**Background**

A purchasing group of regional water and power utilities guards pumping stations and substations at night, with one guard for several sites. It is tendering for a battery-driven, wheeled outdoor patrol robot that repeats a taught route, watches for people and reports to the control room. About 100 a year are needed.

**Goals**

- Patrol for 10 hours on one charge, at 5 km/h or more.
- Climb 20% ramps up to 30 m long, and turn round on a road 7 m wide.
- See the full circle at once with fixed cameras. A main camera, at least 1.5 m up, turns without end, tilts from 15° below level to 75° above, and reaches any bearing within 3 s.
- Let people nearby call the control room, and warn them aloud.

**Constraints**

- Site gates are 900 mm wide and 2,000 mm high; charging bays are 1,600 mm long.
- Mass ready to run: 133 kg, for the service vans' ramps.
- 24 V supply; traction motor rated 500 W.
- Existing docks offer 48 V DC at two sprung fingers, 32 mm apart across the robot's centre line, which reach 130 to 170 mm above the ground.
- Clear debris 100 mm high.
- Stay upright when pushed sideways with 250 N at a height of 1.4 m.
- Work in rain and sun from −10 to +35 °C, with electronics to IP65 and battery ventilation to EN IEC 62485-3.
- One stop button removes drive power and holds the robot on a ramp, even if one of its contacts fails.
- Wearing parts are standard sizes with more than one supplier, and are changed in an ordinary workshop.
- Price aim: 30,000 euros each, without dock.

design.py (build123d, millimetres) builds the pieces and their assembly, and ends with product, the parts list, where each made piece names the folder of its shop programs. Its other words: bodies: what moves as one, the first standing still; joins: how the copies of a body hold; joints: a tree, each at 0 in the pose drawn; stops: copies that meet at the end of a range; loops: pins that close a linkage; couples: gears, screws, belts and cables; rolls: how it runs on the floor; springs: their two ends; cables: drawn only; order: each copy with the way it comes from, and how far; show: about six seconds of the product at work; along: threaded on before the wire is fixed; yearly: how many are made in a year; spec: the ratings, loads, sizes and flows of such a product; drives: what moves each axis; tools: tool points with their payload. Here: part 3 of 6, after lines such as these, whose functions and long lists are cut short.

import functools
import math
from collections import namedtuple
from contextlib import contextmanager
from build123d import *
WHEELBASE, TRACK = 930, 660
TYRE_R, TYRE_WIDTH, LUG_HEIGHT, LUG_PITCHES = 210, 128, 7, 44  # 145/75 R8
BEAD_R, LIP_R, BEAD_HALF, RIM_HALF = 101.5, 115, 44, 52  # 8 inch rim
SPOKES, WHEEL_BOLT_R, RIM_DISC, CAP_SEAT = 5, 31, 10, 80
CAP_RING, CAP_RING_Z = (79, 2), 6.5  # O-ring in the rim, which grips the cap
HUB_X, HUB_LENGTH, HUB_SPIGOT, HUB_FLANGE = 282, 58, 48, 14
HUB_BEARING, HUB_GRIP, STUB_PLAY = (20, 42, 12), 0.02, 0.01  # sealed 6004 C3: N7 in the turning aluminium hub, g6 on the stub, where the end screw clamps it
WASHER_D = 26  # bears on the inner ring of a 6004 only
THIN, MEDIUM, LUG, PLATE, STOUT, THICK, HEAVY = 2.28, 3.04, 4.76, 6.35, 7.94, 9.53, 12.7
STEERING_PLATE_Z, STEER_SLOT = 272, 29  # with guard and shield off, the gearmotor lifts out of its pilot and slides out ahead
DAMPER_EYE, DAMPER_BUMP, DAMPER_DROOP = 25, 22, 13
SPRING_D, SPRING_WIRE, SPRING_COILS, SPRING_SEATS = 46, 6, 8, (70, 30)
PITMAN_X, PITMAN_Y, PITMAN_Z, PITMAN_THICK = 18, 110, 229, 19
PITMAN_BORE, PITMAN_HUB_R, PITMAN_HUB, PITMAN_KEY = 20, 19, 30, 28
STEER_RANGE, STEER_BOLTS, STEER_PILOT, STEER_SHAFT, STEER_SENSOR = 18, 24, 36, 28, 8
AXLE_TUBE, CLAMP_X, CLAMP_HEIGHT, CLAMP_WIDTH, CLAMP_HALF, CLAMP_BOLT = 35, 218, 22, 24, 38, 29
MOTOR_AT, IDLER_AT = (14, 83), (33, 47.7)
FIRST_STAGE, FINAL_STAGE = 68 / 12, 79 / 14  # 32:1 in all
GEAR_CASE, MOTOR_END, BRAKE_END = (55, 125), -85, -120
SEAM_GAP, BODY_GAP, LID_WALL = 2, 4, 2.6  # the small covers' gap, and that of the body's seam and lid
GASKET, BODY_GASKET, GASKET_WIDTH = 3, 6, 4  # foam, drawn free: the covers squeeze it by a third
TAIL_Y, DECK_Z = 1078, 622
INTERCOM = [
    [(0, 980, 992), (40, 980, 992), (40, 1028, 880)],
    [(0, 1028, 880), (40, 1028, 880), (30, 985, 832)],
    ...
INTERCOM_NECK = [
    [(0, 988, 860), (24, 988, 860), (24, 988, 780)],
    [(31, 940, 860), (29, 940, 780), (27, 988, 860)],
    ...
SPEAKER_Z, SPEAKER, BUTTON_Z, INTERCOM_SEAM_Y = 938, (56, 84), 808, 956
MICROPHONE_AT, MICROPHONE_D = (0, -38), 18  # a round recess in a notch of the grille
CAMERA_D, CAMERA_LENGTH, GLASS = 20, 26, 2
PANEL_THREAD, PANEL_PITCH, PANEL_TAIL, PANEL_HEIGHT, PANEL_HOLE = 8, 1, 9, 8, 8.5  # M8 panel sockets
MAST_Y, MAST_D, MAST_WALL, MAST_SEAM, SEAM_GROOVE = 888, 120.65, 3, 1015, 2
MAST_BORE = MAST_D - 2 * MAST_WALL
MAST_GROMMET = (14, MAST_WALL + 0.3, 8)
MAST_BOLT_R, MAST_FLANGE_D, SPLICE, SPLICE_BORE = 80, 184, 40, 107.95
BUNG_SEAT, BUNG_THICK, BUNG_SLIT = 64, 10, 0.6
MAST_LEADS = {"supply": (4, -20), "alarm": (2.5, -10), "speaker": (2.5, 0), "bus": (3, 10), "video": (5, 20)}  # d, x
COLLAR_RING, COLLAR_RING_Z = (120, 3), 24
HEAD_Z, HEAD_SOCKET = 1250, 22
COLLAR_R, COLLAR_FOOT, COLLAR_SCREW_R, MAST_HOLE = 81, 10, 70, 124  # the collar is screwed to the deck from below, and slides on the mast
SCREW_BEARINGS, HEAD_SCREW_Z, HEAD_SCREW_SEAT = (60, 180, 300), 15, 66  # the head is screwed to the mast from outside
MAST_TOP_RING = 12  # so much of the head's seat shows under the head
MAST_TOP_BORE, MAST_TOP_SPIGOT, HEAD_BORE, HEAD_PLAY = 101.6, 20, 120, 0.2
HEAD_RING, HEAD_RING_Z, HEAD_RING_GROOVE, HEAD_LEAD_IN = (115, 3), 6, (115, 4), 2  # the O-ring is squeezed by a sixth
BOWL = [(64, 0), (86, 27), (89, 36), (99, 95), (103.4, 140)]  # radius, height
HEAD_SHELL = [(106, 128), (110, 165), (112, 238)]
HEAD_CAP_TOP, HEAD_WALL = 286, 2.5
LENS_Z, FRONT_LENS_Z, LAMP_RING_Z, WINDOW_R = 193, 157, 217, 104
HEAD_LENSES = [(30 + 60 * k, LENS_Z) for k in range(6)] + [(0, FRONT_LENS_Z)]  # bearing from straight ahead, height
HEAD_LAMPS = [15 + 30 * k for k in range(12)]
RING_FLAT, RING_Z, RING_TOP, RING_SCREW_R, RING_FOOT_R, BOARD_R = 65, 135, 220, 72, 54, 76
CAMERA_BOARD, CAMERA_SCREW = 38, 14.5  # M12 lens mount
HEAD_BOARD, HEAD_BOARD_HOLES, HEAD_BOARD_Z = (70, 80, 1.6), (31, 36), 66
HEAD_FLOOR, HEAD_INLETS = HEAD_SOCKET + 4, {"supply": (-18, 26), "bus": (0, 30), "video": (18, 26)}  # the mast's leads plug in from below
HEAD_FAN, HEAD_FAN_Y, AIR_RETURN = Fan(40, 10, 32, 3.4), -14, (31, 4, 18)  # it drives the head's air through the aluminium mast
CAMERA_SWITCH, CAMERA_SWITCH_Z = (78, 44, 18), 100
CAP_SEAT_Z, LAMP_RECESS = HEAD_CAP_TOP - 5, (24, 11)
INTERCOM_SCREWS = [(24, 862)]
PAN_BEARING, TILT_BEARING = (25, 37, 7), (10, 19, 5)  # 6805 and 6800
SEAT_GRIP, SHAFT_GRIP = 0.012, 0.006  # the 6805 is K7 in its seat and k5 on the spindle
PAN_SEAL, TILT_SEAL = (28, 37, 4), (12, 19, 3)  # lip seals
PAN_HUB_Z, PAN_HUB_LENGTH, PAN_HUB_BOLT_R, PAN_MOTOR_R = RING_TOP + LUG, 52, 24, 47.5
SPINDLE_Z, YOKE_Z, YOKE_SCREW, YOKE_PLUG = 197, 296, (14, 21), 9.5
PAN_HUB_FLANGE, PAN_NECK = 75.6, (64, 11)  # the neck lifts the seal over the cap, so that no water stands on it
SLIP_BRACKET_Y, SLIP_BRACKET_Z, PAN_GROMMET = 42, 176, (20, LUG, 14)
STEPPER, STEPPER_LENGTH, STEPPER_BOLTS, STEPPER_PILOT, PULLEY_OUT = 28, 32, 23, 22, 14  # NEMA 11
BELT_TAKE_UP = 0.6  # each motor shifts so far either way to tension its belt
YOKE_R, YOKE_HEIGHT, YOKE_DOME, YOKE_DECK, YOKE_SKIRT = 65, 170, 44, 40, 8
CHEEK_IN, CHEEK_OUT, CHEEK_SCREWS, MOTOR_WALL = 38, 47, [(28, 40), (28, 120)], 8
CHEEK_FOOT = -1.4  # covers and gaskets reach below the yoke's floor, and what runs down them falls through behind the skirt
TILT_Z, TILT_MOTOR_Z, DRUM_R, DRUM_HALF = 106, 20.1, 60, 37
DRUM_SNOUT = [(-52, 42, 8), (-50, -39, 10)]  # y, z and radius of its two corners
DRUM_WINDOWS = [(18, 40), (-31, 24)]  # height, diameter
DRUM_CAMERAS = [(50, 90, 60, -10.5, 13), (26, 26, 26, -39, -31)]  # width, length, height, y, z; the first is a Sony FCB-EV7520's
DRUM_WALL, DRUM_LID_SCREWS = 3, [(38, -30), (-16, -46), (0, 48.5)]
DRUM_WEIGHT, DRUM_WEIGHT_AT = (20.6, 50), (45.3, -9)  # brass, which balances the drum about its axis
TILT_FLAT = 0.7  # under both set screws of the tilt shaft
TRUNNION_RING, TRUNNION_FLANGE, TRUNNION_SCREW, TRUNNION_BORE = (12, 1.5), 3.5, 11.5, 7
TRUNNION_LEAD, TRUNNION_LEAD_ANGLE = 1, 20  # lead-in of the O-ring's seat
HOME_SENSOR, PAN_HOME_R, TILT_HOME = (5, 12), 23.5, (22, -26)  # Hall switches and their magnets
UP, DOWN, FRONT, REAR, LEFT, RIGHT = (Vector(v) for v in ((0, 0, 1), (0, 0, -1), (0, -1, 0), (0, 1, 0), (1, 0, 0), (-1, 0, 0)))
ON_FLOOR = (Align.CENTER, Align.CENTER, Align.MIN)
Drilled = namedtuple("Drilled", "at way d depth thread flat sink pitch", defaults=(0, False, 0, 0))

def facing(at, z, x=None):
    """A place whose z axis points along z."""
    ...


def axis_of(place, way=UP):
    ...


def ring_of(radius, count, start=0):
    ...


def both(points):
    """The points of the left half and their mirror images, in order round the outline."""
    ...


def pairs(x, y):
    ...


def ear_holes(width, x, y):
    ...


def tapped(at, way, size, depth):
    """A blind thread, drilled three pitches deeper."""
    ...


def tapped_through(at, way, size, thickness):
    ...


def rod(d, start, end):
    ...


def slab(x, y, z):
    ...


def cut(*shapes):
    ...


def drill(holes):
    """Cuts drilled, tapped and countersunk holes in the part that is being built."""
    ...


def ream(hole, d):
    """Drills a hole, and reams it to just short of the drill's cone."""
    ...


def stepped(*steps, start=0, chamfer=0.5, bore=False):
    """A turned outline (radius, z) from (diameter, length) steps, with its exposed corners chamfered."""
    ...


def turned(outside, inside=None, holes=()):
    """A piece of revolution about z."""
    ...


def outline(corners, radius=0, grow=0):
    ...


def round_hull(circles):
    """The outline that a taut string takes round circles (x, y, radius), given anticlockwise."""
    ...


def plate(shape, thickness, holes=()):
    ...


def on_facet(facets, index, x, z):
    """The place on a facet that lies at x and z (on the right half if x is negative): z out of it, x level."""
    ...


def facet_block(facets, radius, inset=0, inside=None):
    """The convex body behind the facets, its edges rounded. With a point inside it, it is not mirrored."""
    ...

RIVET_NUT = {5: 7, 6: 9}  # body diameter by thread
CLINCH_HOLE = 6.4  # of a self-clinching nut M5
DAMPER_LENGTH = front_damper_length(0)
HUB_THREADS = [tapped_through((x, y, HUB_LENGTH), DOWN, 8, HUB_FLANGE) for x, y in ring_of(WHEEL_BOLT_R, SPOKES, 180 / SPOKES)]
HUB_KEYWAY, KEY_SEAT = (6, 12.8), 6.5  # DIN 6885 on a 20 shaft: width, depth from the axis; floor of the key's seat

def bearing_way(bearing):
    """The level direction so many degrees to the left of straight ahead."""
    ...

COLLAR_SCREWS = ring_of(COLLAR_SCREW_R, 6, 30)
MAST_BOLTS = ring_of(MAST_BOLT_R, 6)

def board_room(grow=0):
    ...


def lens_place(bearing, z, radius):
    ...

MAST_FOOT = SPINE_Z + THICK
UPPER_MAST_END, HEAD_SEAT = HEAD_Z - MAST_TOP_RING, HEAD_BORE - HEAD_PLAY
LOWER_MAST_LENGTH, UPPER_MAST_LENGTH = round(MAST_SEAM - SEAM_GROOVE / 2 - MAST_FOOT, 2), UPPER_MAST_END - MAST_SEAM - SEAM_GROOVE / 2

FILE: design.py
INTERCOM_FEET = [Vector(x, MAST_Y + math.sqrt(MAST_D**2 / 4 - x**2), z) for x, z in both(INTERCOM_SCREWS)]
INTERCOM_LEAD_Z = 845
LOWER_MAST_HOLES = [
    *(tapped_through(p - Vector(0, MAST_Y, MAST_FOOT), Vector(-p.X, MAST_Y - p.Y, 0).normalized(), 3, MAST_WALL) for p in INTERCOM_FEET),
    Drilled((0, MAST_D / 2, INTERCOM_LEAD_Z - MAST_FOOT), FRONT, MAST_GROMMET[0], MAST_WALL + 2),
]
MAST_SPLICE = dict(
    outside=stepped((MAST_BORE - 0.35, SPLICE), (MAST_D - 2, SEAM_GROOVE), (MAST_BORE - 0.35, SPLICE), start=-SPLICE - SEAM_GROOVE / 2, chamfer=0.4),
    inside=[(SPLICE_BORE / 2, side * (SPLICE + SEAM_GROOVE / 2)) for side in (-1, 1)],
)
MAST_TOP_LINE = stepped((MAST_BORE - 0.35, MAST_TOP_SPIGOT), (HEAD_SEAT, MAST_TOP_RING + HEAD_SOCKET), start=-MAST_TOP_RING - MAST_TOP_SPIGOT, chamfer=0.9)
MAST_TOP_HOLES = [tapped_through(tuple(bearing_way(b) * HEAD_SEAT / 2 + UP * HEAD_SCREW_Z), -bearing_way(b), 5, (HEAD_SEAT - MAST_TOP_BORE) / 2) for b in SCREW_BEARINGS]
SPEAKER_PLACE, BUTTON_PLACE = on_facet(INTERCOM, 0, 0, SPEAKER_Z), on_facet(INTERCOM_NECK, 0, 0, BUTTON_Z)
INTERCOM_PAD = 6
BUNG_HOLES = [Drilled((x, 0, BUNG_THICK), DOWN, d, BUNG_THICK + 1) for d, x in MAST_LEADS.values()]


def mast_tube(length, holes=()):
    return turned([(MAST_D / 2, 0), (MAST_D / 2, length)], [(MAST_BORE / 2, 0), (MAST_BORE / 2, length)], holes)


def make_lower_mast():
    return mast_tube(LOWER_MAST_LENGTH, LOWER_MAST_HOLES)


def make_upper_mast():
    return mast_tube(UPPER_MAST_LENGTH)


def make_mast_splice():
    return turned(**MAST_SPLICE)


def make_mast_flange():
    with BuildSketch() as blank:
        Circle(MAST_FLANGE_D / 2)
        Circle(BUNG_SEAT / 2, mode=Mode.SUBTRACT)
        with Locations(MAST_BOLTS):
            Circle(9 / 2, mode=Mode.SUBTRACT)
    return plate(blank.sketch, THICK)


def bung_blank():
    """Its slit opens to take the leads with their plugs on."""
    with BuildSketch() as blank:
        Circle(BUNG_SEAT / 2 + 1.5)
        with Locations((min(x for _, x in MAST_LEADS.values()), 0)):
            Rectangle(BUNG_SEAT, BUNG_SLIT, align=(Align.MIN, Align.CENTER), mode=Mode.SUBTRACT)
    return blank.sketch


def make_mast_bung():
    """Closed-cell foam, drawn free: it shuts the mast's foot round the leads."""
    return plate(bung_blank(), BUNG_THICK, BUNG_HOLES)


def make_mast_top():
    """The head's turned seat, with the groove of its O-ring; z from the head's lower edge. Its spigot is bonded into the mast."""
    (floor, width), z = HEAD_RING_GROOVE, HEAD_RING_Z
    with BuildPart() as top:
        add(turned(MAST_TOP_LINE, [(MAST_TOP_BORE / 2, MAST_TOP_LINE[end][1]) for end in (0, -1)]))
        with BuildSketch(Plane.XZ):
            with Locations((floor / 2, z)):
                Rectangle(HEAD_RING[1], width, align=(Align.MIN, Align.CENTER))
        revolve(axis=Axis.Z, mode=Mode.SUBTRACT)
        drill(MAST_TOP_HOLES)
    return top.part


def ring_groove(bore, z):
    """The groove of an O-ring that seals on the mast, in the line of a bore."""
    floor = MAST_D / 2 + 0.8 * COLLAR_RING[1]
    return [(bore, z - 2), (floor, z - 2), (floor, z + 2), (bore, z + 2)]


def make_mast_collar():
    """Its feet stand on the deck and its rim on a gasket; the mast slides in its O-ring as the body grows and shrinks."""
    bore = MAST_D / 2 + 0.35
    outside = [(COLLAR_R, 0), (COLLAR_R, COLLAR_FOOT - 2), (COLLAR_R - 2, COLLAR_FOOT), (69, COLLAR_FOOT + 1), (67.5, COLLAR_FOOT + 3), (67, 30), (63, 35)]
    with BuildPart() as collar:
        add(turned(outside, [(bore + 1, 0), (bore, 3), *ring_groove(bore, COLLAR_RING_Z), (bore, 35)]))
        with Locations([(x, y, -SEAM_GAP) for x, y in COLLAR_SCREWS]):
            Cylinder(5, SEAM_GAP, align=ON_FLOOR)
        drill([Drilled((x, y, -SEAM_GAP), UP, 3.2, COLLAR_FOOT + 0.5, flat=True) for x, y in COLLAR_SCREWS])
    return collar.part


def intercom_body(inset=0):
    return facet_block(INTERCOM, 7, inset) + facet_block(INTERCOM_NECK, 6.5, inset)


def round_mast(gap):
    return rod(MAST_D + 2 * gap, (0, MAST_Y, 700), (0, MAST_Y, 1100))


def speaker_outline(inset=0):
    with BuildSketch() as shape:
        RectangleRounded(SPEAKER[0] - 2 * inset, SPEAKER[1] - 2 * inset, 8 - inset)
        with Locations(MICROPHONE_AT):
            Circle(MICROPHONE_D / 2 + 3 + inset, mode=Mode.SUBTRACT)
    return shape.sketch


def make_intercom_housing():
    """Its two feet stand on the mast, and its rim on a gasket."""
    outside, room, opening = intercom_body(), intercom_body(HEAD_WALL), speaker_outline(3.7)
    ways = [Vector(p.X, p.Y - MAST_Y, 0).normalized() for p in INTERCOM_FEET]
    seam = slab((-MAST_D, MAST_D), (INTERCOM_SEAM_Y, INTERCOM_SEAM_Y + 1), (DECK_Z, MAST_SEAM)) - intercom_body(0.6)
    feet = [rod(13, p - way * 5, p + way * 90) for p, way in zip(INTERCOM_FEET, ways)]
    with BuildPart() as housing:
        add(outside)
        cut(room.cut(*feet))
        cut(round_mast(SEAM_GAP).cut(*feet), round_mast(0.05))
        add(housing.solids().sort_by(SortBy.VOLUME)[-1], mode=Mode.REPLACE)
        for p, way in zip(INTERCOM_FEET, ways):
            cut(rod(3.4, p - way, p + way * 10), rod(7.6, p + way * INTERCOM_PAD, p + way * 100))
        cut(seam)
        cut(SPEAKER_PLACE * rod(MICROPHONE_D, (*MICROPHONE_AT, -0.8), (*MICROPHONE_AT, 1)))
        with BuildSketch(Plane(SPEAKER_PLACE)):
            add(opening)
        with BuildSketch(Plane(BUTTON_PLACE)):
            Circle(22.5 / 2)
        extrude(amount=-HEAD_WALL - 1, mode=Mode.SUBTRACT)
    return housing.part


# ================================================================ Head: z from its lower edge
RING_FEET, CAP_SCREWS = ring_of(RING_FOOT_R, 3, 30), ring_of(RING_SCREW_R, 3, 90)

PAN_HUB_BOLTS = ring_of(PAN_HUB_BOLT_R, 3, 60)
YOKE_SCREWS = pairs(*YOKE_SCREW)
PAN_PLATE_HOLES = [Drilled((x, y, 0), UP, 4.5, LUG + 1, sink=9.2) for x, y in PAN_HUB_BOLTS]
PAN_PLATE_HOLES += [Drilled((PAN_MOTOR_R + x, y, LUG), DOWN, 2.5 + 2 * BELT_TAKE_UP, LUG + 1) for x, y in pairs(STEPPER_BOLTS / 2, STEPPER_BOLTS / 2)]
PAN_PLATE_HOLES += [Drilled((0, y, LUG), DOWN, 3.3, LUG + 1) for y in (-SLIP_BRACKET_Y, SLIP_BRACKET_Y)]
PAN_SEAT = (PAN_BEARING[1] - SEAT_GRIP, PAN_BEARING[2])
PAN_SPACER_LENGTH = PAN_HUB_LENGTH - 2 * PAN_BEARING[2]
PAN_HUB = dict(outside=stepped((58, PAN_HUB_LENGTH - 5), (PAN_HUB_FLANGE, 5), PAN_NECK),
        inside=stepped(PAN_SEAT, (34, PAN_SPACER_LENGTH), (PAN_SEAT[0], PAN_BEARING[2] + PAN_NECK[1]), bore=True, chamfer=0.4))
PAN_HUB_HOLES = [tapped((x, y, 0), UP, 4, 9) for x, y in PAN_HUB_BOLTS]
PAN_SPACER = dict(outside=stepped((28, PAN_SPACER_LENGTH), chamfer=0.2), inside=stepped((25.2, PAN_SPACER_LENGTH), chamfer=0.2, bore=True))
SPINDLE_SHANK, SPINDLE_LENGTH, SLIP_RING_D = PAN_HUB_Z + PAN_HUB_LENGTH - SPINDLE_Z, YOKE_Z - SPINDLE_Z, 12.5
SPINDLE_SEAT = SPINDLE_SHANK - PAN_BEARING[2]
# Only the upper bearing is pressed on, backed by spacer and lower inner ring; the lower one slides, and is bonded.
PAN_SPINDLE = dict(
    outside=stepped((PAN_BEARING[0] - 0.03, SPINDLE_SEAT - 1))[:-1]
    + stepped((PAN_BEARING[0] + SHAFT_GRIP, PAN_BEARING[2] + 0.5), (PAN_SEAL[0], SPINDLE_LENGTH - SPINDLE_SHANK - 7), (62, 7), start=SPINDLE_SEAT - 0.5)[1:],
    inside=stepped((SLIP_RING_D, SPINDLE_LENGTH), bore=True),
)
SPINDLE_THREADS = [tapped_through((x, y, SPINDLE_LENGTH), DOWN, 4, 7) for x, y in YOKE_SCREWS]
HEAD_SCREW_SEATS = [lens_place(b, HEAD_SCREW_Z, HEAD_SCREW_SEAT) for b in SCREW_BEARINGS]
HEAD_FAN_SCREWS = [(side * HEAD_FAN.screws / 2, HEAD_FAN_Y - side * HEAD_FAN.screws / 2) for side in (-1, 1)]
YOKE_FLOOR, PULLEY_END = 4, CHEEK_OUT + 14
DRUM_LID, DRUM_HUB, DRUM_FACE = 7, 9, DRUM_R + 2
LID_BEARING = TILT_SEAL[2] + 0.5  # so deep it lies in the drum's lid
TILT_SHAFT_STEPS = (TILT_BEARING[0] - 0.02, DRUM_HUB), (TILT_SEAL[0], CHEEK_OUT - TILT_BEARING[2] - DRUM_HALF), (TILT_BEARING[0] - 0.02, PULLEY_END - CHEEK_OUT + TILT_BEARING[2])
TILT_SHAFT = dict(outside=stepped(*TILT_SHAFT_STEPS, start=DRUM_HALF - DRUM_HUB, chamfer=0.4))
TILT_SHAFT_FLATS = [(DRUM_HALF - DRUM_HUB - 1, DRUM_HALF - 1), (PULLEY_END - 7, PULLEY_END + 1)]
TRUNNION_STEPS = (30, TRUNNION_FLANGE), (TILT_SEAL[0], CHEEK_OUT - DRUM_HALF + LID_BEARING), (TILT_BEARING[0] - 0.02, TILT_BEARING[2])
TILT_TRUNNION = dict(outside=stepped(*TRUNNION_STEPS, start=-TRUNNION_FLANGE, chamfer=0.4),
        inside=stepped((TRUNNION_BORE, sum(length for _, length in TRUNNION_STEPS)), start=-TRUNNION_FLANGE, bore=True))
TRUNNION_HOLES = [Drilled((x, 0, -TRUNNION_FLANGE), UP, 3.3, TRUNNION_FLANGE + 1) for x in (-TRUNNION_SCREW, TRUNNION_SCREW)]
TILT_SEAT_D = TILT_BEARING[1] + 0.05  # reamed, with play for the adhesive
TILT_SEAT = Drilled((CHEEK_OUT, 0, TILT_Z), RIGHT, TILT_BEARING[1] - 0.5, TILT_BEARING[2] + 0.5, sink=TILT_BEARING[1] + 1)
LID_SEAT = TILT_SEAT._replace(at=(-DRUM_HALF, 0, 0), way=LEFT, depth=LID_BEARING + TILT_BEARING[2] + 0.5)
CHEEK_SCREW_PAD, LID_SCREW_PAD = 3, 2


def make_head_bowl():
    """Its socket is bored to size after printing, and has a lead-in for the mast's O-ring."""
    socket, floor = HEAD_BORE / 2, HEAD_FLOOR
    inside = [(socket + HEAD_LEAD_IN * math.tan(math.radians(30)), 0), (socket, HEAD_LEAD_IN), (socket, HEAD_SOCKET), (0, HEAD_SOCKET), (0, floor), (80.5, floor)]
    rim_r, rim_z = BOWL[-1]
    inside += [(r - HEAD_WALL, z) for r, z in BOWL[2:-1]] + [(rim_r - HEAD_WALL - 0.5, rim_z - 5), (rim_r - GASKET_WIDTH, rim_z - 2), (rim_r - GASKET_WIDTH, rim_z)]
    hollow = turned([(socket + 3, 9), (socket + 7, 9), (78.5, HEAD_SOCKET), (78.5, floor)], [(socket + 3, 10), (socket + 3, floor)])
    with BuildPart() as bowl:
        add(turned(BOWL, inside))
        cut(hollow.cut(*(seat * slab((-8, 8), (-HEAD_SCREW_Z, 8), (-5, 20)) for seat in HEAD_SCREW_SEATS)))  # a rib takes each screw
        cut(*(seat * rod(d, (0, 0, depth), (0, 0, 20)) for seat in HEAD_SCREW_SEATS for d, depth in ((5.5, -10), (11, 0))))
        with Locations([(x, y, floor) for x, y in RING_FEET]):
            Cone(8, 5.5, RING_Z - floor, align=ON_FLOOR)
        for spots, top in ((pairs(*HEAD_BOARD_HOLES), HEAD_BOARD_Z), (ear_holes(CAMERA_SWITCH[0], 0, 0), CAMERA_SWITCH_Z)):
            add([rod(7, (x, y, floor), (x, y, top)) for x, y in spots])
            drill([Drilled((x, y, top), DOWN, 2.2, 10, flat=True) for x, y in spots])
        drill([Drilled((x, y, RING_Z), DOWN, 3.2, 14, flat=True) for x, y in RING_FEET])
        add([rod(7, (x, y, floor - 8), (x, y, floor)) for x, y in HEAD_FAN_SCREWS])
        cut(*(rod(d, (x, y, HEAD_SOCKET), (x, y, floor)) for x, y, d in [(0, HEAD_FAN_Y, HEAD_FAN.size - 3), *both([AIR_RETURN])]))
        drill([Drilled((x, y, floor), DOWN, 2.2, 9, flat=True) for x, y in HEAD_FAN_SCREWS])
        drill([Drilled((x, y, floor), DOWN, PANEL_HOLE, floor - HEAD_SOCKET) for x, y in HEAD_INLETS.values()])
    return bowl.part


def make_head_shell():
    """It lies between two gaskets, and a lug clocks it to the cap."""
    (r0, z0), (r1, z1), (r2, z2) = HEAD_SHELL
    rim_r, rim_z = BOWL[-1][0], BOWL[-1][1] + SEAM_GAP
    within = turned([(r - 1, z) for r, z in HEAD_SHELL])
    bosses = [lens_place(b, z, 0) * rod(32, (0, 0, WINDOW_R - 2.5), (0, 0, r2)) & within for b, z in HEAD_LENSES]
    with BuildPart() as shell:
        with BuildSketch(Plane.XZ):
            with BuildLine():
                Spline(HEAD_SHELL)
                Polyline((r2, z2), (r2 - HEAD_WALL, z2), (r1 - HEAD_WALL, z1), (rim_r + 1.5, rim_z + 6), (rim_r - 2.5, rim_z + 2), (rim_r - 2.5, rim_z),
                        (rim_r + 0.4, rim_z), (rim_r + 0.4, z0), (r0, z0))
            make_face()
        revolve(axis=Axis.Z)
        add(slab((-3, 3), (r2 - HEAD_WALL - 3, r2 - 1), (z2 - 9, z2)))
        split(bisect_by=Plane.XY.offset(z2 - SEAM_GAP), keep=Keep.BOTTOM)
        with BuildSketch(Plane.YZ):
            Polygon(*both([(66, z0 - 1), (56, z0 + 8)]), align=None)  # step in the lower edge, each side
        extrude(amount=r2, both=True, mode=Mode.SUBTRACT)
        add(bosses)
        cut(rod(2 * rim_r + 0.8, (0, 0, z0), (0, 0, rim_z)))
        port = turned([(10, -6), (10, 0), (13.2, 0), (13.2, GLASS + 0.5), (19.5, 10)])
        cut(*(lens_place(b, z, WINDOW_R) * port for b, z in HEAD_LENSES))
        cut(*(lens_place(b, LAMP_RING_Z, 0) * rod(8.2, (0, 0, WINDOW_R), (0, 0, r2 + 2)) for b in HEAD_LAMPS))
        with BuildSketch(*(Plane(lens_place(b, LAMP_RING_Z, r2 - 1.5)) for b in HEAD_LAMPS)):
            SlotOverall(*LAMP_RECESS)
        extrude(amount=3, mode=Mode.SUBTRACT)
    return shell.part


def make_head_cap():
    r, z = HEAD_SHELL[-1]
    foot = PAN_HUB_Z
    skins = []
    for inset in (0, HEAD_WALL):
        with BuildPart() as skin:
            with BuildSketch(Plane.XZ) as section:
                Polygon((0, z), (r + 1.5 - inset, z), (r + 1 - inset, z + 24 - inset / 2), (74 - inset / 2, HEAD_CAP_TOP - inset), (0, HEAD_CAP_TOP - inset), align=None)
                fillet(section.vertices().filter_by(lambda v: v.X > 1 and v.Y > z + 1), 20 - inset)
            revolve(axis=Axis.Z)
        skins.append(skin.part)
    lip = r - HEAD_WALL - 0.4
    with BuildPart() as notches:  # the screws' heads lie in them, and they drain outward
        with BuildSketch(Plane.XY.offset(CAP_SEAT_Z)):
            with PolarLocations(RING_SCREW_R + 6, 3, 90):
                SlotCenterToCenter(12, 9.6)
        extrude(amount=HEAD_CAP_TOP - CAP_SEAT_Z + 1)
    with BuildPart() as pads:
        with BuildSketch(Plane.XY.offset(CAP_SEAT_Z - 8)):
            with PolarLocations(RING_SCREW_R + 6, 3, 90):
                SlotCenterToCenter(12, 15)
        extrude(amount=HEAD_CAP_TOP - CAP_SEAT_Z + 8)
    with BuildPart() as cap:
        add(skins[0])
        cut(skins[1] - pads.part)
        add(turned([(lip - 0.8, z - 7), (lip, z - 6), (lip, z), (r, z), (r, z + 3)], [(lip - 2, z - 7), (lip - 2, z + 3)]))
        cut(slab((-3.3, 3.3), (lip - 3, r), (z - 7, z - 1)))
        add([rod(12, (x, y, foot), (x, y, CAP_SEAT_Z - 4)) for x, y in CAP_SCREWS])
        add(rod(PAN_HUB_FLANGE, (0, 0, PAN_HUB_Z + PAN_HUB_LENGTH + SEAM_GAP), (0, 0, HEAD_CAP_TOP - 1)))  # bears on the hub's gasket
        cut(rod(PAN_NECK[0] + 0.6, (0, 0, z), (0, 0, HEAD_CAP_TOP + 1)), notches.part)
        cut(*(rod(5, (x, y, foot), (x, y, CAP_SEAT_Z)) for x, y in CAP_SCREWS))
    return cap.part


def make_camera_ring():
    with BuildPart() as ring:
        with BuildSketch(Plane.XY.offset(RING_Z)):
            RegularPolygon(RING_FLAT, 6, major_radius=False, rotation=30)
        extrude(amount=RING_TOP - RING_Z)
        with Locations([(x, y, RING_TOP - 14) for x, y in CAP_SCREWS]):
            Cylinder(6, 14, align=ON_FLOOR)
        feet = [lens_place(b, z, BOARD_R) * Pos(side * CAMERA_SCREW, side * CAMERA_SCREW * (0 if z < LENS_Z else 1), 0) for b, z in HEAD_LENSES for side in (-1, 1)]
        add([foot * rod(6.5, (0, 0, -14), (0, 0, 0)) for foot in feet])
        with BuildSketch(Plane.XY.offset(RING_Z + 4)):
            RegularPolygon(RING_FLAT - HEAD_WALL, 6, major_radius=False, rotation=30)
            with Locations(CAP_SCREWS):
                Circle(6, mode=Mode.SUBTRACT)
        extrude(amount=RING_TOP - RING_Z, mode=Mode.SUBTRACT)
        cut(rod(88, (0, 0, RING_Z), (0, 0, RING_Z + 4)))
        cut(*(lens_place(b, z, 0) * rod(18, (0, 0, RING_FLAT - 8), (0, 0, BOARD_R + 2)) for b, z in HEAD_LENSES))  # ways for the leads
        drill([Drilled(foot.position, -axis_of(foot), 1.7, 7, flat=True) for foot in feet])
        drill([Drilled((x, y, RING_TOP), DOWN, 5, 10, flat=True) for x, y in CAP_SCREWS])
        drill([Drilled((x, y, RING_Z + 4), DOWN, 4.8, 4) for x, y in RING_FEET])
    return ring.part


# ================================================================ Pan and tilt
def make_pan_plate():
    with BuildSketch() as blank:
        Circle(RING_SCREW_R + 9)
        holes = [(0, 0, 34), (PAN_MOTOR_R, 0, STEPPER_PILOT + 2 * BELT_TAKE_UP), (-PAN_MOTOR_R, 0, PAN_GROMMET[0])] + [(*at, 4.8) for at in CAP_SCREWS]
        for x, y, d in holes:
            with Locations((x, y)):
                Circle(d / 2, mode=Mode.SUBTRACT)
    return plate(blank.sketch, LUG, PAN_PLATE_HOLES)


def make_pan_hub():
    return turned(**PAN_HUB, holes=PAN_HUB_HOLES)


def make_pan_spacer():
    return turned(**PAN_SPACER)


def make_pan_spindle():
    return turned(**PAN_SPINDLE, holes=SPINDLE_THREADS)


def make_slip_ring_bracket():
    height, post = RING_TOP - SLIP_BRACKET_Z, SPINDLE_Z - SLIP_BRACKET_Z - 2  # the home sensor's post ends clear under the pulley's hub
    with BuildPart() as bracket:
        with BuildSketch():
            SlotCenterToCenter(2 * SLIP_BRACKET_Y, 10, rotation=90)
            Circle(15)
            Circle(11.1, mode=Mode.SUBTRACT)
        extrude(amount=8)
        with Locations((0, -SLIP_BRACKET_Y), (0, SLIP_BRACKET_Y)):
            Cylinder(5, height, align=ON_FLOOR)
        with Locations((0, PAN_HOME_R)):
            Cylinder(4.5, post, align=ON_FLOOR)
            Cylinder(HOME_SENSOR[0] / 2 + 0.1, post, align=ON_FLOOR, mode=Mode.SUBTRACT)
        drill([Drilled((0, y, height), DOWN, 2.2, 10, flat=True) for y in (-SLIP_BRACKET_Y, SLIP_BRACKET_Y)])
    return bracket.part


def yoke_body(inset=0):
    with BuildPart() as body:
        with Locations((0, 0, -YOKE_SKIRT)):
            Cylinder(YOKE_R - inset, YOKE_HEIGHT + YOKE_SKIRT - inset, align=ON_FLOOR)
        fillet(body.edges().sort_by(Axis.Z)[-1], YOKE_DOME - inset)
    return body.part


def make_yoke():
    outside, room, top = yoke_body(), yoke_body(HEAD_WALL), YOKE_HEIGHT + 1
    aprons = [slab(x, (-70, 70), (-YOKE_SKIRT, 0)) for x in ((CHEEK_OUT - 3, CHEEK_OUT), (-CHEEK_OUT, 3 - CHEEK_OUT))]  # the cheeks' faces run on down
    underside = rod(2 * (YOKE_R - HEAD_WALL), (0, 0, -YOKE_SKIRT), (0, 0, 0)).cut(*aprons)
    with BuildPart() as yoke:
        add(outside)
        add(turned([(YOKE_R + 2, -YOKE_SKIRT), (YOKE_R + 2, -2), (YOKE_R, YOKE_FLOOR - 1)], [(YOKE_R - 1, -YOKE_SKIRT), (YOKE_R - 1, YOKE_FLOOR - 1)]))  # drip skirt
        cut(slab((-CHEEK_IN, CHEEK_IN), (-70, 70), (YOKE_DECK, top)), *(slab(x, (-70, 70), (CHEEK_FOOT - 0.6, top)) for x in ((CHEEK_OUT, 70), (-70, -CHEEK_OUT))))
        cut(room & slab((-CHEEK_IN, CHEEK_IN), (-70, 70), (YOKE_FLOOR, YOKE_DECK - HEAD_WALL)), underside)
        add(rod(16, (0, 0, 0), (0, 0, YOKE_FLOOR + 1.2)))  # keeps condensation off the slip ring
        cut(slab((-CHEEK_OUT, -CHEEK_IN), (-16, 16), (TILT_MOTOR_Z - 14.6, TILT_MOTOR_Z + 16)))  # the motor goes in here
        cut(rod(5, (CHEEK_IN - 2, 22, 12), (CHEEK_OUT, 22, 12)))  # way for the home sensor's lead
        cut(rod(12, (0, 0, 0), (0, 0, YOKE_FLOOR + 2)))
        with BuildSketch(Plane.YZ.offset(CHEEK_IN).shift_origin((CHEEK_IN, 0, TILT_MOTOR_Z))):
            SlotCenterToCenter(2 * BELT_TAKE_UP, STEPPER_PILOT + 0.4, rotation=90)
            with Locations(pairs(STEPPER_BOLTS / 2, STEPPER_BOLTS / 2)):
                SlotCenterToCenter(2 * BELT_TAKE_UP, 3, rotation=90)
        extrude(amount=CHEEK_OUT - CHEEK_IN, mode=Mode.SUBTRACT)
        cut(slab((CHEEK_IN + MOTOR_WALL, CHEEK_OUT), (-16, 16), (TILT_MOTOR_Z - 15.2, TILT_MOTOR_Z + 16)))  # seat of the motor's screws
        pilots = [(side, y, z) for side in (-1, 1) for y, z in both(CHEEK_SCREWS)] + [(-1, 0, TILT_Z + z) for z in (-TRUNNION_SCREW, TRUNNION_SCREW)]
        drill([Drilled((side * CHEEK_OUT, y, z), (-side, 0, 0), 2.2, 6.7, flat=True) for side, y, z in pilots])
        ream(TILT_SEAT, TILT_SEAT_D)
        bore, cord = TRUNNION_RING
        seat, floor = bore / 2 + 0.8 * cord, TRUNNION_LEAD + 1.4 * cord
        mouth = seat + TRUNNION_LEAD * math.tan(math.radians(TRUNNION_LEAD_ANGLE))
        cut(rod(bore + 0.3, (-CHEEK_OUT, 0, TILT_Z), (0, 0, TILT_Z)), facing((-CHEEK_OUT, 0, TILT_Z), LEFT) * turned([(mouth, 0), (seat, TRUNNION_LEAD), (seat, floor)]))
        cut(rod(TILT_SEAL[1], (0, 0, TILT_Z), (CHEEK_IN + TILT_SEAL[2], 0, TILT_Z)))
        cut(rod(16, (0, 0, TILT_Z), (CHEEK_OUT, 0, TILT_Z)), Pos(0, 0, TILT_Z) * rod(HOME_SENSOR[0] + 0.2, (CHEEK_IN, *TILT_HOME), (CHEEK_OUT, *TILT_HOME)))
        for x, y in YOKE_SCREWS:
            cut(rod(4.6, (x, y, 0), (x, y, YOKE_FLOOR)), rod(YOKE_PLUG, (x, y, YOKE_DECK - HEAD_WALL), (x, y, YOKE_DECK)))
    return yoke.part


def cheek_body(inset=0, floor=0):
    return yoke_body(inset) & slab((CHEEK_OUT + SEAM_GAP, 70), (-70, 70), (CHEEK_FOOT + floor, YOKE_HEIGHT + 1))


def make_cheek_cover():
    """Its bosses stand on the cheek, and its rim on a gasket."""
    outside, room = cheek_body(), cheek_body(2, GASKET_WIDTH)
    with BuildPart() as cover:
        add(outside)
        cut(room.cut(*(rod(11, (CHEEK_OUT, y, z), (70, y, z)) for y, z in both(CHEEK_SCREWS))))
        for y, z in both(CHEEK_SCREWS):
            add(rod(11, (CHEEK_OUT, y, z), (CHEEK_OUT + SEAM_GAP, y, z)))
            cut(rod(3.3, (CHEEK_OUT, y, z), (70, y, z)), rod(7.6, (CHEEK_OUT + CHEEK_SCREW_PAD, y, z), (70, y, z)))
    return cover.part


DRUM_PAD, DRUM_BOSS = DRUM_CAMERAS[0][0] / 2, 4  # x of the zoom camera's seat; what is left under a screw's head
DRUM_SCREWS = [(w / 2, y + side * length / 4, z, 3) for w, length, _, y, z in DRUM_CAMERAS for side in (-1, 1)] + [(DRUM_PAD, *DRUM_WEIGHT_AT, 4)]  # x of the seat, y, z, thread
DRUM_SET_SCREW = Vector(DRUM_HALF - DRUM_HUB / 2 - 0.5, TILT_BEARING[0] / 2 - TILT_FLAT + 8, 0)
DRUM_HOLES = [
    Drilled((DRUM_SET_SCREW.X, DRUM_R, 0), FRONT, 5.2, DRUM_R - DRUM_SET_SCREW.Y - 3),
    Drilled((DRUM_SET_SCREW.X, DRUM_SET_SCREW.Y + 3, 0), FRONT, 5, DRUM_SET_SCREW.Y + 1.5, DRUM_SET_SCREW.Y),
    *(Drilled((x + DRUM_BOSS, y, z), RIGHT, d + 0.5, DRUM_BOSS + 0.5) for x, y, z, d in DRUM_SCREWS),
    *(tapped((DRUM_LID - DRUM_HALF, y, z), LEFT, 3, 8) for y, z in DRUM_LID_SCREWS),
]
COUNTERWEIGHT = dict(outside=stepped(DRUM_WEIGHT), holes=[tapped((0, 0, 0), UP, 4, 10)])


def drum_outline(inset=0):
    return round_hull([(y, z, r - inset) for y, z, r in [(0, 0, DRUM_R), *DRUM_SNOUT]])


def drum_block(inset, start, end):
    return Plane.YZ.offset(start) * plate(drum_outline(inset), end - start)


def drum_room():
    room = drum_block(DRUM_WALL, -DRUM_HALF, DRUM_HALF - DRUM_WALL).solid()
    return room.fillet(1.5, room.faces().sort_by(Axis.X)[-1].edges())


def drum_casting():
    """Aluminium: the cameras lie on its ribs with heat paste, and it gives their heat to the air."""
    near = DRUM_LID - DRUM_HALF
    outside, room = drum_block(0, near + SEAM_GAP, DRUM_HALF), drum_room()
    with BuildPart() as drum:
        add(outside)
        fillet(drum.faces().sort_by(Axis.X)[-1].edges(), 2.5)
        with BuildSketch(Plane.XZ.offset(30)):
            with Locations((0, -2)):
                RectangleRounded(50, 89, 20)
        extrude(amount=DRUM_FACE - 30)
        fillet(drum.faces().sort_by(Axis.Y)[0].edges(), 1.5)
        posts = [rod(7, (near, y, z), (DRUM_HALF, y, z)) for y, z in DRUM_LID_SCREWS]
        ribs = [slab((w / 2, DRUM_HALF), (y - length / 2, y + length / 2), (z - 2, z + 2)) for w, length, _, y, z in DRUM_CAMERAS]
        bosses = [rod(2 * d + 6.5, (x, y, z), (DRUM_HALF, y, z)) for x, y, z, d in DRUM_SCREWS]
        hub = [rod(17, (DRUM_PAD + 0.5, 0, 0), (DRUM_HALF, 0, 0)), rod(9, (DRUM_SET_SCREW.X, 0, 0), (DRUM_SET_SCREW.X, DRUM_R, 0)),
                slab((DRUM_SET_SCREW.X, DRUM_HALF), (0, DRUM_R), (-4.5, 4.5))]
        cut(room.cut(*posts, *ribs, *bosses, *hub))
        add(posts)
        for z, d in DRUM_WINDOWS:
            cut(rod(d + 0.4, (0, -DRUM_FACE, z), (0, GLASS + 1 - DRUM_FACE, z)), rod(d - 5, (0, -DRUM_FACE, z), (0, DRUM_WALL + 1 - DRUM_R, z)))
        cut(*(rod(2 * d + 1.6, (x + DRUM_BOSS, y, z), (DRUM_HALF, y, z)) for x, y, z, d in DRUM_SCREWS))
    return drum.part


def make_camera_drum():
    """The origin is on the tilt axis; the cameras look along -y and go in from -x. The shaft's bore is blind, so that no water gets in by it."""
    casting = drum_casting()
    with BuildPart() as drum:
        add(casting)
        drill([Drilled((DRUM_HALF, 0, 0), RIGHT, TILT_BEARING[0] - 0.2, DRUM_HUB + 1, flat=True)])
        drill([Drilled((DRUM_HALF, 0, 0), RIGHT, TILT_BEARING[0], DRUM_HUB + 0.5, flat=True, sink=TILT_BEARING[0] + 0.8)])
        drill(DRUM_HOLES)
    return drum.part


def make_counterweight():
    return turned(**COUNTERWEIGHT)


def make_drum_lid():
    near, land = DRUM_LID - DRUM_HALF, DRUM_WALL + 0.4
    outside, spigot = drum_block(0, -DRUM_HALF, near), drum_block(land, near, near + 4.5) - drum_block(land + 2, near, near + 4.5)
    with BuildPart() as lid:
        add([outside, spigot])
        fillet(lid.faces().sort_by(Axis.X)[0].edges(), 2.5)
        chamfer(lid.faces().sort_by(Axis.X)[-1].outer_wire().edges(), 0.8)
        add(rod(26, (near, 0, 0), (near + 2.5, 0, 0)))
        cut(rod(16, (-DRUM_HALF, 0, 0), (0, 0, 0)))
        ream(LID_SEAT, TILT_SEAT_D)
        for y, z in DRUM_LID_SCREWS:
            cut(rod(3.3, (-DRUM_HALF, y, z), (0, y, z)), rod(7.6, (-DRUM_HALF, y, z), (near - LID_SCREW_PAD, y, z)))
    return lid.part


def make_tilt_shaft():
    with BuildPart() as shaft:
        add(turned(**TILT_SHAFT))
        cut(*(slab((TILT_BEARING[0] / 2 - TILT_FLAT, TILT_SEAL[0]), (-TILT_SEAL[0], TILT_SEAL[0]), flat) for flat in TILT_SHAFT_FLATS))
    return shaft.part


def make_tilt_trunnion():
    """Hollow for the cameras' lead."""
    return turned(**TILT_TRUNNION, holes=TRUNNION_HOLES)


# ================================================================ Gaskets of self-adhesive closed-cell EPDM foam, each cut whole from 3 mm sheet
def round_gasket(outside):
    with BuildSketch() as blank:
        Circle(outside / 2)
        Circle(outside / 2 - GASKET_WIDTH, mode=Mode.SUBTRACT)
    return plate(blank.sketch, GASKET)


def make_board_gasket():
    return plate(board_room(GASKET_WIDTH) - board_room(), GASKET)


def make_collar_gasket():
    return round_gasket(2 * COLLAR_R - 2)


def make_bowl_gasket():
    return round_gasket(2 * BOWL[-1][0])


def make_cap_gasket():
    return round_gasket(2 * HEAD_SHELL[-1][0] + 2.8)


def make_hub_gasket():
    return round_gasket(PAN_NECK[0] + 2 * GASKET_WIDTH + 0.2)


def make_drum_gasket():
    return plate(drum_outline() - drum_outline(DRUM_WALL + 0.2), GASKET)


def make_cheek_gasket():
    """It follows the rim of the cheek cover."""
    x, knee = CHEEK_OUT + SEAM_GAP, YOKE_HEIGHT - YOKE_DOME
    with BuildSketch() as blank:
        for inset, mode in ((0, Mode.ADD), (GASKET_WIDTH, Mode.SUBTRACT)):
            half = math.sqrt((YOKE_R - inset) ** 2 - x**2)
            rise = lambda y: math.sqrt(abs((YOKE_DOME - inset) ** 2 - (math.hypot(x, y) - YOKE_R + YOKE_DOME) ** 2))
            arch = [(y, knee + rise(y)) for y, _ in ring_of(half, 24)[:13]]
            with BuildLine():
                Polyline(arch[-1], (-half, CHEEK_FOOT + inset), (half, CHEEK_FOOT + inset), arch[0])
                for k in range(0, 12, 2):
                    ThreePointArc(arch[k : k + 3])
            make_face(mode=mode)
    return plate(blank.sketch, GASKET)


# ================================================================ Standard parts
def shank(d, length, lead=0.5):
    return [(d / 2 - lead, -length), (d / 2, lead - length), (d / 2, 0)]


def with_socket(body, flats, top, depth):
    with BuildPart() as screw:
        add(body)
        with BuildSketch(Plane.XY.offset(top)):
            RegularPolygon(flats / 2, 6, major_radius=False)
        extrude(amount=-depth, mode=Mode.SUBTRACT)
    return screw.part


def make_cap_screw(d, length):
    head, key = {2.5: (4.5, 2), 3: (5.5, 2.5), 4: (7, 3), 5: (8.5, 4), 6: (10, 5), 8: (13, 6), 10: (16, 8)}[d]
    return with_socket(turned(shank(d, length, 0.3) + [(head / 2, 0), (head / 2, 0.9 * d), (head / 2 - 0.09 * d, d)]), key, d, 0.55 * d)


def make_button_screw(d, length):
    head, key, high = {4: (7.6, 2.5, 2.2), 5: (9.5, 3, 2.75), 6: (10.5, 4, 3.3)}[d]
    return with_socket(turned(shank(d, length) + [(head / 2, 0), (head / 2, 0.15 * high), (0.4 * head, 0.6 * high), (0.24 * head, high)]), key, high, 0.6 * high)


def make_sunk_screw(d, length):
    return with_socket(turned(shank(d, length)[:2] + [(d / 2, -0.62 * d), (1.12 * d, 0)]), (d + 1) / 2, 0, 0.4 * d)


def make_tapping_screw(d, length):
    with BuildPart() as screw:
        add(turned([(0.1 * d, -length), (d / 2, 0.8 * d - length), (d / 2, 0), (0.95 * d, 0), (0.95 * d, 0.48 * d), (0.62 * d, 0.83 * d)]))
        with Locations((0, 0, 0.83 * d)):
            Box(d, 0.2 * d, 0.8 * d, mode=Mode.SUBTRACT)
            Box(0.2 * d, d, 0.8 * d, mode=Mode.SUBTRACT)
    return screw.part


def make_set_screw(d, length):
    return with_socket(turned(shank(d, length)), d / 2, 0, 2)


def make_nut(d, thin=False):
    """A full-height lock nut with its nylon collar, or ISO 4035 if thin."""
    flats, high, collar = {4: (7, 3.2, 5), 5: (8, 4.7, 6.2), 6: (10, 5.2, 7), 8: (13, 6.8, 9.2), 10: (16, 8.4, 11.4), 12: (18, 10.8, 14), 16: (24, 14.8, 15.5)}[d]
    with BuildPart() as nut:
        with BuildSketch():
            RegularPolygon(flats / 2, 6, major_radius=False)
        extrude(amount=d / 2 if thin else high)
        if not thin:
            Cylinder(0.46 * flats, collar, align=ON_FLOOR)
        Cylinder(d / 2, 2 * collar, mode=Mode.SUBTRACT)
    return nut.part


WASHERS = {  # bore, outside, thickness; the nylon ones seal under a screw's head
    "Washer M2.5": (2.7, 6, 0.5), "Washer M4": (4.3, 9, 0.8), "Wide washer M5": (5.3, 15, 1.2),
    "Wide washer M6": (6.4, 18, 1.6), "Wide washer M10": (10.5, 30, 2.5), "Nylon washer M3": (3.2, 7, 0.5), "Nylon washer M4": (4.3, 9, 0.8),
    "Nylon washer M5": (5.3, 10, 1),
}


def make_ring(bore, outside, height):
    return turned([(outside / 2, 0), (outside / 2, height)], [(bore / 2, 0), (bore / 2, height)])


def make_pin(d, low, high):
    return turned([(d / 2, low), (d / 2, high)])


def make_bearing_ring(bearing, outer):
    bore, outside, width = bearing
    race = bore + 0.318 * (outside - bore)
    return make_ring(race + 0.1, outside, width) if outer else make_ring(bore, race, width)


def make_rivet_nut(d, head=0):
    body = RIVET_NUT[d] / 2
    return turned([(body - 0.5, -12), (body, -11), (body, 0)] + [(body + 3, 0), (body + 3, head)] * bool(head), [(d / 2, -12), (d / 2, head)])


def make_clinch_nut():
    return turned([(CLINCH_HOLE / 2, -0.9), (CLINCH_HOLE / 2, 0), (4.35, 0), (4.35, 2)], [(2.5, -0.9), (2.5, 2)])


def make_boot(post, height, lead):
    """A rubber cap that is pushed over a terminal and its lug; its bore is drawn free."""
    r = post / 2
    return turned([(r + 3, 0), (r + 3, height + 2), (lead / 2 + 1.5, height + 10)], [(r - 0.2, 0), (r - 0.2, height), (lead / 2, height + 2), (lead / 2, height + 10)])


def make_grommet(hole, wall, bore):
    """The wall lies between z = 0 and -wall."""
    r = hole / 2
    return turned([(r - 1, -wall - 2), (r + 1, -wall), (r, -wall), (r, 0), (r + 1.8, 0), (r + 1, 2)], [(bore / 2, -wall - 2), (bore / 2, 2)])


def make_blanking_plug():
    r = YOKE_PLUG / 2
    return turned([(r - 1, -HEAD_WALL - 2), (r + 0.8, -HEAD_WALL), (r, -HEAD_WALL), (r, 0), (r + 1.8, 0), (r + 1, 1.2)])


def make_gland(d):
    flats, cap, high, bore = {12: (15, 16.8, 22, 6.2), 16: (19, 21.3, 25, 10)}[d]
    with BuildPart() as gland:
        add(turned([(d / 2, -8), (d / 2, 5.5), (cap / 2, 5.5), (cap / 2, high - 5.5), (0.36 * cap, high)]))
        with BuildSketch():
            RegularPolygon(flats / 2, 6, major_radius=False)
        extrude(amount=3.5)
        Cylinder(bore / 2, 2 * high, mode=Mode.SUBTRACT)
    return gland.part


def make_o_ring(bore, cord):
    with BuildPart() as ring:
        Torus((bore + cord) / 2, cord / 2)
    return ring.part


def make_lip_seal(bore, outside, width):
    """Its lip and its rim are drawn free; the weather lies at z = width."""
    r = bore / 2
    return turned([(outside / 2 + 0.2, 0), (outside / 2 + 0.2, width)], [(r + 1, 0), (r - 0.25, 0.6 * width), (r - 0.25, 0.75 * width), (r + 1, width)])


def make_insert(length):
    return turned([(2.5, -length), (2.5, 0)], [(2, -length), (2, 0)])


def make_key(width, length):
    """DIN 6885 A, lying along z; x is outward from the shaft."""
    with BuildPart() as key:
        with BuildSketch(Plane.YZ):
            SlotOverall(length, width, rotation=90)
        extrude(amount=width)
    return key.part


# ================================================================ Bought running gear
def make_tyre():
    def section(inset):
        with BuildSketch(Plane.XZ) as half:
            crown, wide, shoulder = TYRE_R - inset, TYRE_WIDTH / 2, 22 + 1.5 * inset
            with BuildLine():
                Polyline((crown, 0), (BEAD_R, 0), (BEAD_R, BEAD_HALF), (LIP_R + 0.5, BEAD_HALF), (LIP_R + 3, RIM_HALF))
                TangentArc((165, wide), (LIP_R + 3, RIM_HALF), tangent=(-1, 0))
                FilletPolyline((165, wide), (crown, wide), (crown, 0), radius=shoulder)
            make_face()
            mirror(about=Plane.XZ)
        return half.sketch

    envelope, carcass = (Solid.revolve(section(inset).face(), 360, Axis.Z) for inset in (0, LUG_HEIGHT))
    block = [(-9, -8), (-2, -8), (2, -3), (9, -3), (9, 8), (2, 8), (-2, 3), (-9, 3)]  # along, across
    shoulder = [(-11, 0), (-2, 0), (2, 9), (8, 9), (8, 34), (-6, 34), (-6, 15), (-11, 9)]
    rows = [(block, 0, 1, 0), (block, 18, -1, 0.5), (block, -18, -1, 0.5), (shoulder, 29, 1, 0), ([(-a, -b) for a, b in shoulder], -29, 1, 0)]
    lugs = []
    for shape, across, hand, phase in rows:
        prism = Solid.extrude(Face(Wire.make_polygon([(TYRE_R - 30, 1.2 * hand * a, across + b) for a, b in shape])), (40, 0, 0))
        lugs.append(((prism & envelope) - carcass).solid().rotate(Axis.Z, phase * 360 / LUG_PITCHES))
    air = [(BEAD_R - 10, 34), (125, 36), (150, 55), (178, 55), (195, 32)]
    with BuildPart() as tyre:
        add(carcass)
        revolve(Plane.XZ * outline(air + [(r, -z) for r, z in reversed(air)], 4), Axis.Z, mode=Mode.SUBTRACT)
        add(tyre.solid().fuse(*(lug.rotate(Axis.Z, 360 * k / LUG_PITCHES) for lug in lugs for k in range(LUG_PITCHES)), glue=True), clean=False, mode=Mode.REPLACE)
    return tyre.part


def make_rim():
    """z points outward from the middle of the tyre."""
    seat = HUB_X + HUB_LENGTH - TRACK / 2
    bed = [(LIP_R - 2, RIM_HALF), (LIP_R, RIM_HALF - 2), (LIP_R, BEAD_HALF), (BEAD_R, BEAD_HALF), (BEAD_R, 28), (95, 20)]
    well = [(108, RIM_HALF), (106, RIM_HALF - 3), (101, RIM_HALF - 3), (97.5, BEAD_HALF), (97.5, 29), (91, 21)]
    with BuildPart() as rim:
        add(turned(*([(r, -z) for r, z in line] + line[::-1] for line in (bed, well))))
        with BuildPart(mode=Mode.PRIVATE) as spoke:
            with BuildSketch(Plane.XZ):
                Polygon((42, seat + 2), (95, 24), (99.5, 30), (99.5, 45), (42, seat + 20), align=None)
            extrude(amount=10.5, both=True)
            with BuildSketch(Plane.XZ):
                Polygon((52, seat + 20), (94, 41), (94, 50), (52, 50), align=None)
            extrude(amount=4, both=True, mode=Mode.SUBTRACT)
        with PolarLocations(0, SPOKES):
            add(spoke.part)
        top = seat + RIM_DISC + 11
        add(turned([(43, seat), (45, seat + 2), (45, top - 1), (44, top)],
                [(HUB_SPIGOT / 2 + 0.5, seat), (HUB_SPIGOT / 2, seat + 0.5), (HUB_SPIGOT / 2, seat + RIM_DISC), (CAP_SEAT / 2, seat + RIM_DISC), (CAP_SEAT / 2, top)]))
        cut(Pos(0, 0, seat + RIM_DISC + CAP_RING_Z - 1.35) * make_pin(CAP_RING[0] + 2 * CAP_RING[1] - 0.1, 0, 2.7))
        drill([Drilled((h.at[0], h.at[1], seat + RIM_DISC), DOWN, 8.5, RIM_DISC) for h in HUB_THREADS])
    return rim.part


def make_rod_end(size):
    """The shank points along x."""
    with BuildPart() as end:
        Cylinder(size.head / 2, size.eye)
        chamfer(end.edges().filter_by(GeomType.CIRCLE), 1)
        add(rod(size.eye - 0.1, (size.ball / 2 + 1, 0, 0), (size.thread_at, 0, 0)))
        add(rod(size.thread, (size.thread_at, 0, 0), (size.shank, 0, 0)))
        Sphere(size.ball / 2 + 0.03, mode=Mode.SUBTRACT)
    return end.part


def make_rod_end_ball(size):
    with BuildPart() as ball:
        Sphere(size.ball / 2)
        Cylinder(size.neck / 2, size.width)
        Cylinder(5.02, size.width, mode=Mode.SUBTRACT)
    return ball.part


PISTON_AT, PISTON = 110, 10  # from the lower eye


def damper_eye(body):
    with BuildPart() as eye:
        add([body, rod(22, (0, -DAMPER_EYE / 2, 0), (0, DAMPER_EYE / 2, 0))])
        cut(rod(10.05, (0, -DAMPER_EYE, 0), (0, DAMPER_EYE, 0)))
    return eye.part


def make_damper_body():
    seat, low, high = SPRING_SEATS[0], PISTON_AT - DAMPER_BUMP, PISTON_AT + PISTON + DAMPER_DROOP
    outside = [(8, 6), (8, 16), (12, 22), (12, seat - 12), (22, seat - 12), (27, seat - 5), (27, seat), (15, seat), (15, high + 22)]
    return damper_eye(turned(outside, [(0, 6), (0, low), (11, low), (11, high), (6.03, high), (6.03, high + 22)]))


def make_damper_rod():
    """Its origin is the upper eye."""
    seat, piston = -SPRING_SEATS[1], PISTON_AT - DAMPER_LENGTH
    return damper_eye(turned([(10.96, piston), (10.96, piston + PISTON), (6, piston + PISTON), (6, seat - 22), (14, seat - 20), (16, seat), (27, seat),
            (27, seat + 3), (8, seat + 10), (8, -6)]))


SPRING_LENGTH = DAMPER_LENGTH - sum(SPRING_SEATS)


def make_damper_spring():
    rise = SPRING_LENGTH - SPRING_WIRE
    with BuildPart() as spring:
        with BuildLine() as coil:
            Helix(rise / SPRING_COILS, rise, SPRING_D / 2, center=(0, 0, SPRING_WIRE / 2))
        with BuildSketch(Plane(coil.line @ 0, z_dir=coil.line % 0)):
            Circle(SPRING_WIRE / 2)
        sweep(path=coil.line, is_frenet=True)
    return spring.part

# The transaxle's pieces share its frame: x along the axle.
SHAFT_END, TUBE_END, DIFFERENTIAL_X = HUB_X + HUB_LENGTH - 1, 268, sum(GEAR_CASE) / 2
AXLE_BEARING_XS = (-258, GEAR_CASE[0] - 4, GEAR_CASE[1] - 8, 246)
KEY_AT, KEY_LENGTH = HUB_X + 28, 40
HALF_SHAFT_THREAD = tapped((0, 0, SHAFT_END), DOWN, 10, 19)


def along_x(steps, start, at=(0, 0), bore=0):
    """Cylinders (diameter, length) in a row along x."""
    line = stepped(*steps, start=start, chamfer=0.3)
    return facing((0, *at), LEFT) * turned(line, bore and [(bore / 2, line[0][1]), (bore / 2, line[-1][1])])


def make_axle_case():
    low, high = GEAR_CASE
    skins = [Plane.YZ.offset(low + inset) * plate(round_hull([(0, 0, 57 - inset), (*IDLER_AT, 42 - inset), (*MOTOR_AT, 50 - inset)]), high - low - 2 * inset) for inset in (0, 4)]
    with BuildPart() as case:
        add(skins[0])
        fillet(case.faces().filter_by(Axis.X).edges(), 3)
        cut(skins[1])
        add([rod(AXLE_TUBE, (-TUBE_END, 0, 0), (low, 0, 0)), rod(AXLE_TUBE, (high, 0, 0), (TUBE_END, 0, 0))])
        for start, end in ((-TUBE_END, -238), (low - 9, low + 8), (high - 8, high + 9), (238, TUBE_END)):
            add(rod(50, (start, 0, 0), (end, 0, 0)))
        add([rod(8.4, (x, 0, 0.5 - CLAMP_HEIGHT), (x, 0, 0)) for x in (-CLAMP_X, CLAMP_X)])  # pegs take the drive's torque
        cut(rod(29, (-TUBE_END, 0, 0), (TUBE_END, 0, 0)), rod(13, (low, *MOTOR_AT), (low + 5, *MOTOR_AT)), rod(12.1, (low + 2, *IDLER_AT), (high - 2, *IDLER_AT)))
        for start, end in ((-TUBE_END, -246), (low - 4, low + 8), (high - 8, high + 4), (246, TUBE_END)):
            cut(rod(HUB_BEARING[1], (start, 0, 0), (end, 0, 0)))
    return case.part


def make_axle_seal():
    """DIN 3760 20 x 42 x 7; its lip is drawn free."""
    bore, outside = HUB_BEARING[0] / 2, HUB_BEARING[1] / 2
    lip = [(outside - 2, 0), (outside - 2, 5), (bore + 3, 5), (bore + 1.6, 1), (bore - 0.4, 1.5), (bore - 0.4, 2.2), (bore + 2, 7)]
    return turned([(outside + 0.5, 0), (outside + 0.5, 7)], lip)


def make_half_shaft(side):
    """z points outward along the axle from the robot's middle."""
    start = side * DIFFERENTIAL_X + 5
    with BuildPart() as shaft:
        add(turned(stepped((19.96, TUBE_END + 4 - start), (WASHER_D, HUB_X - TUBE_END - 4), (19.97, SHAFT_END - HUB_X), start=start), holes=[HALF_SHAFT_THREAD]))
        cut(Pos(KEY_SEAT, 0, KEY_AT - 6) * make_key(HUB_KEYWAY[0], KEY_LENGTH))
    return shaft.part


def make_differential():
    pitch = math.hypot(*IDLER_AT) * FINAL_STAGE / (FINAL_STAGE + 1)
    with BuildPart() as cage:
        add(along_x([(26, 2), (36, 17.9), (60, 12), (2 * pitch - 0.6, 16), (36, 3.9), (26, 2)], GEAR_CASE[0] + 8.1, bore=20))
    return cage.part


def make_idler_shaft():
    wheel, pinion = math.dist(MOTOR_AT, IDLER_AT) * FIRST_STAGE / (FIRST_STAGE + 1), math.hypot(*IDLER_AT) / (FINAL_STAGE + 1)
    with BuildPart() as shaft:
        add(along_x([(12, 9), (2 * wheel - 0.6, 14), (12, 14), (2 * pinion - 0.6, 18), (12, 10.6)], GEAR_CASE[0] + 2.2, IDLER_AT))
    return shaft.part


def make_motor_rotor():
    pinion = math.dist(MOTOR_AT, IDLER_AT) / (FIRST_STAGE + 1)
    with BuildPart() as rotor:
        add(along_x([(10, 20), (60, 4), (12, 32), (32, 20), (66, 82), (12, 41), (2 * pinion - 0.6, 16)], BRAKE_END - 14, MOTOR_AT))
    return rotor.part


def make_motor_stator():
    with BuildPart() as stator:
        add(along_x([(96, 14), (100, GEAR_CASE[0] - MOTOR_END - 26), (96, 12)], MOTOR_END, MOTOR_AT, 12.06))
        cut(along_x([(88, 21), (68, 84), (88, 20)], MOTOR_END + 5, MOTOR_AT))
    return stator.part


def make_brake():
    with BuildPart() as brake:
        add(along_x([(84, MOTOR_END - BRAKE_END)], BRAKE_END, MOTOR_AT, 13))
        cut(along_x([(64, 4.8)], BRAKE_END + 5.6, MOTOR_AT))
    return brake.part


def make_brake_lever():
    y, z = MOTOR_AT
    with BuildPart() as lever:
        add(rod(8, (BRAKE_END + 8, y + 42, z), (BRAKE_END + 8, y + 76, z)))
        add(rod(22, (BRAKE_END - 20, y + 76, z), (BRAKE_END + 14, y + 76, z)))
        fillet(lever.edges().filter_by(GeomType.CIRCLE).group_by(Axis.X)[0], 6)
    return lever.part


def make_wheel_encoder():
    with BuildPart() as encoder:
        add(along_x([(44, 18)], BRAKE_END - 18, MOTOR_AT))
        cut(rod(10.5, (BRAKE_END - 15, *MOTOR_AT), (BRAKE_END, *MOTOR_AT)))
    return encoder.part


STEER_FACE = STEERING_PLATE_Z + PLATE
STEER_SHAFT_END, STEER_CASE = PITMAN_Z + 0.5 - STEER_FACE, 50
STEER_THREADS = [tapped((x, y, 0), UP, 6, 13) for x, y in pairs(STEER_BOLTS, STEER_BOLTS)]
STEER_SHAFT_THREAD = tapped((0, 0, STEER_SHAFT_END), UP, 10, 19)
STEER_KEY = Pos(KEY_SEAT, 0, PITMAN_Z + PITMAN_HUB - PITMAN_KEY / 2 - 0.5 - STEER_FACE)


def make_steering_gearmotor():
    with BuildPart() as case:
        with BuildSketch():
            RectangleRounded(76, 76, 14)
        extrude(amount=STEER_CASE)
        add([rod(STEER_PILOT, (0, 0, -4), (0, 0, 0)), rod(30, (20, 20, 34), (20, 44, 34))])
        add(facing((20, 40, 34), REAR) * turned([(21, 0), (26, 5), (26, 104), (21, 112)]))
        cut(rod(STEER_SHAFT + 0.06, (0, 0, -4), (0, 0, STEER_CASE)), rod(54.5, (0, 0, 19.8), (0, 0, 34.2)))
        drill(STEER_THREADS)
    return case.part


def make_steering_output():
    shoulder = PITMAN_Z + PITMAN_HUB - STEER_FACE
    steps = (PITMAN_BORE - 0.03, shoulder - STEER_SHAFT_END), (STEER_SHAFT, 20 - shoulder), (54, 14), (STEER_SHAFT, STEER_CASE - 35)
    with BuildPart() as shaft:
        add(turned(stepped(*steps, start=STEER_SHAFT_END), holes=[STEER_SHAFT_THREAD]))
        cut(STEER_KEY * make_key(HUB_KEYWAY[0], PITMAN_KEY))
    return shaft.part
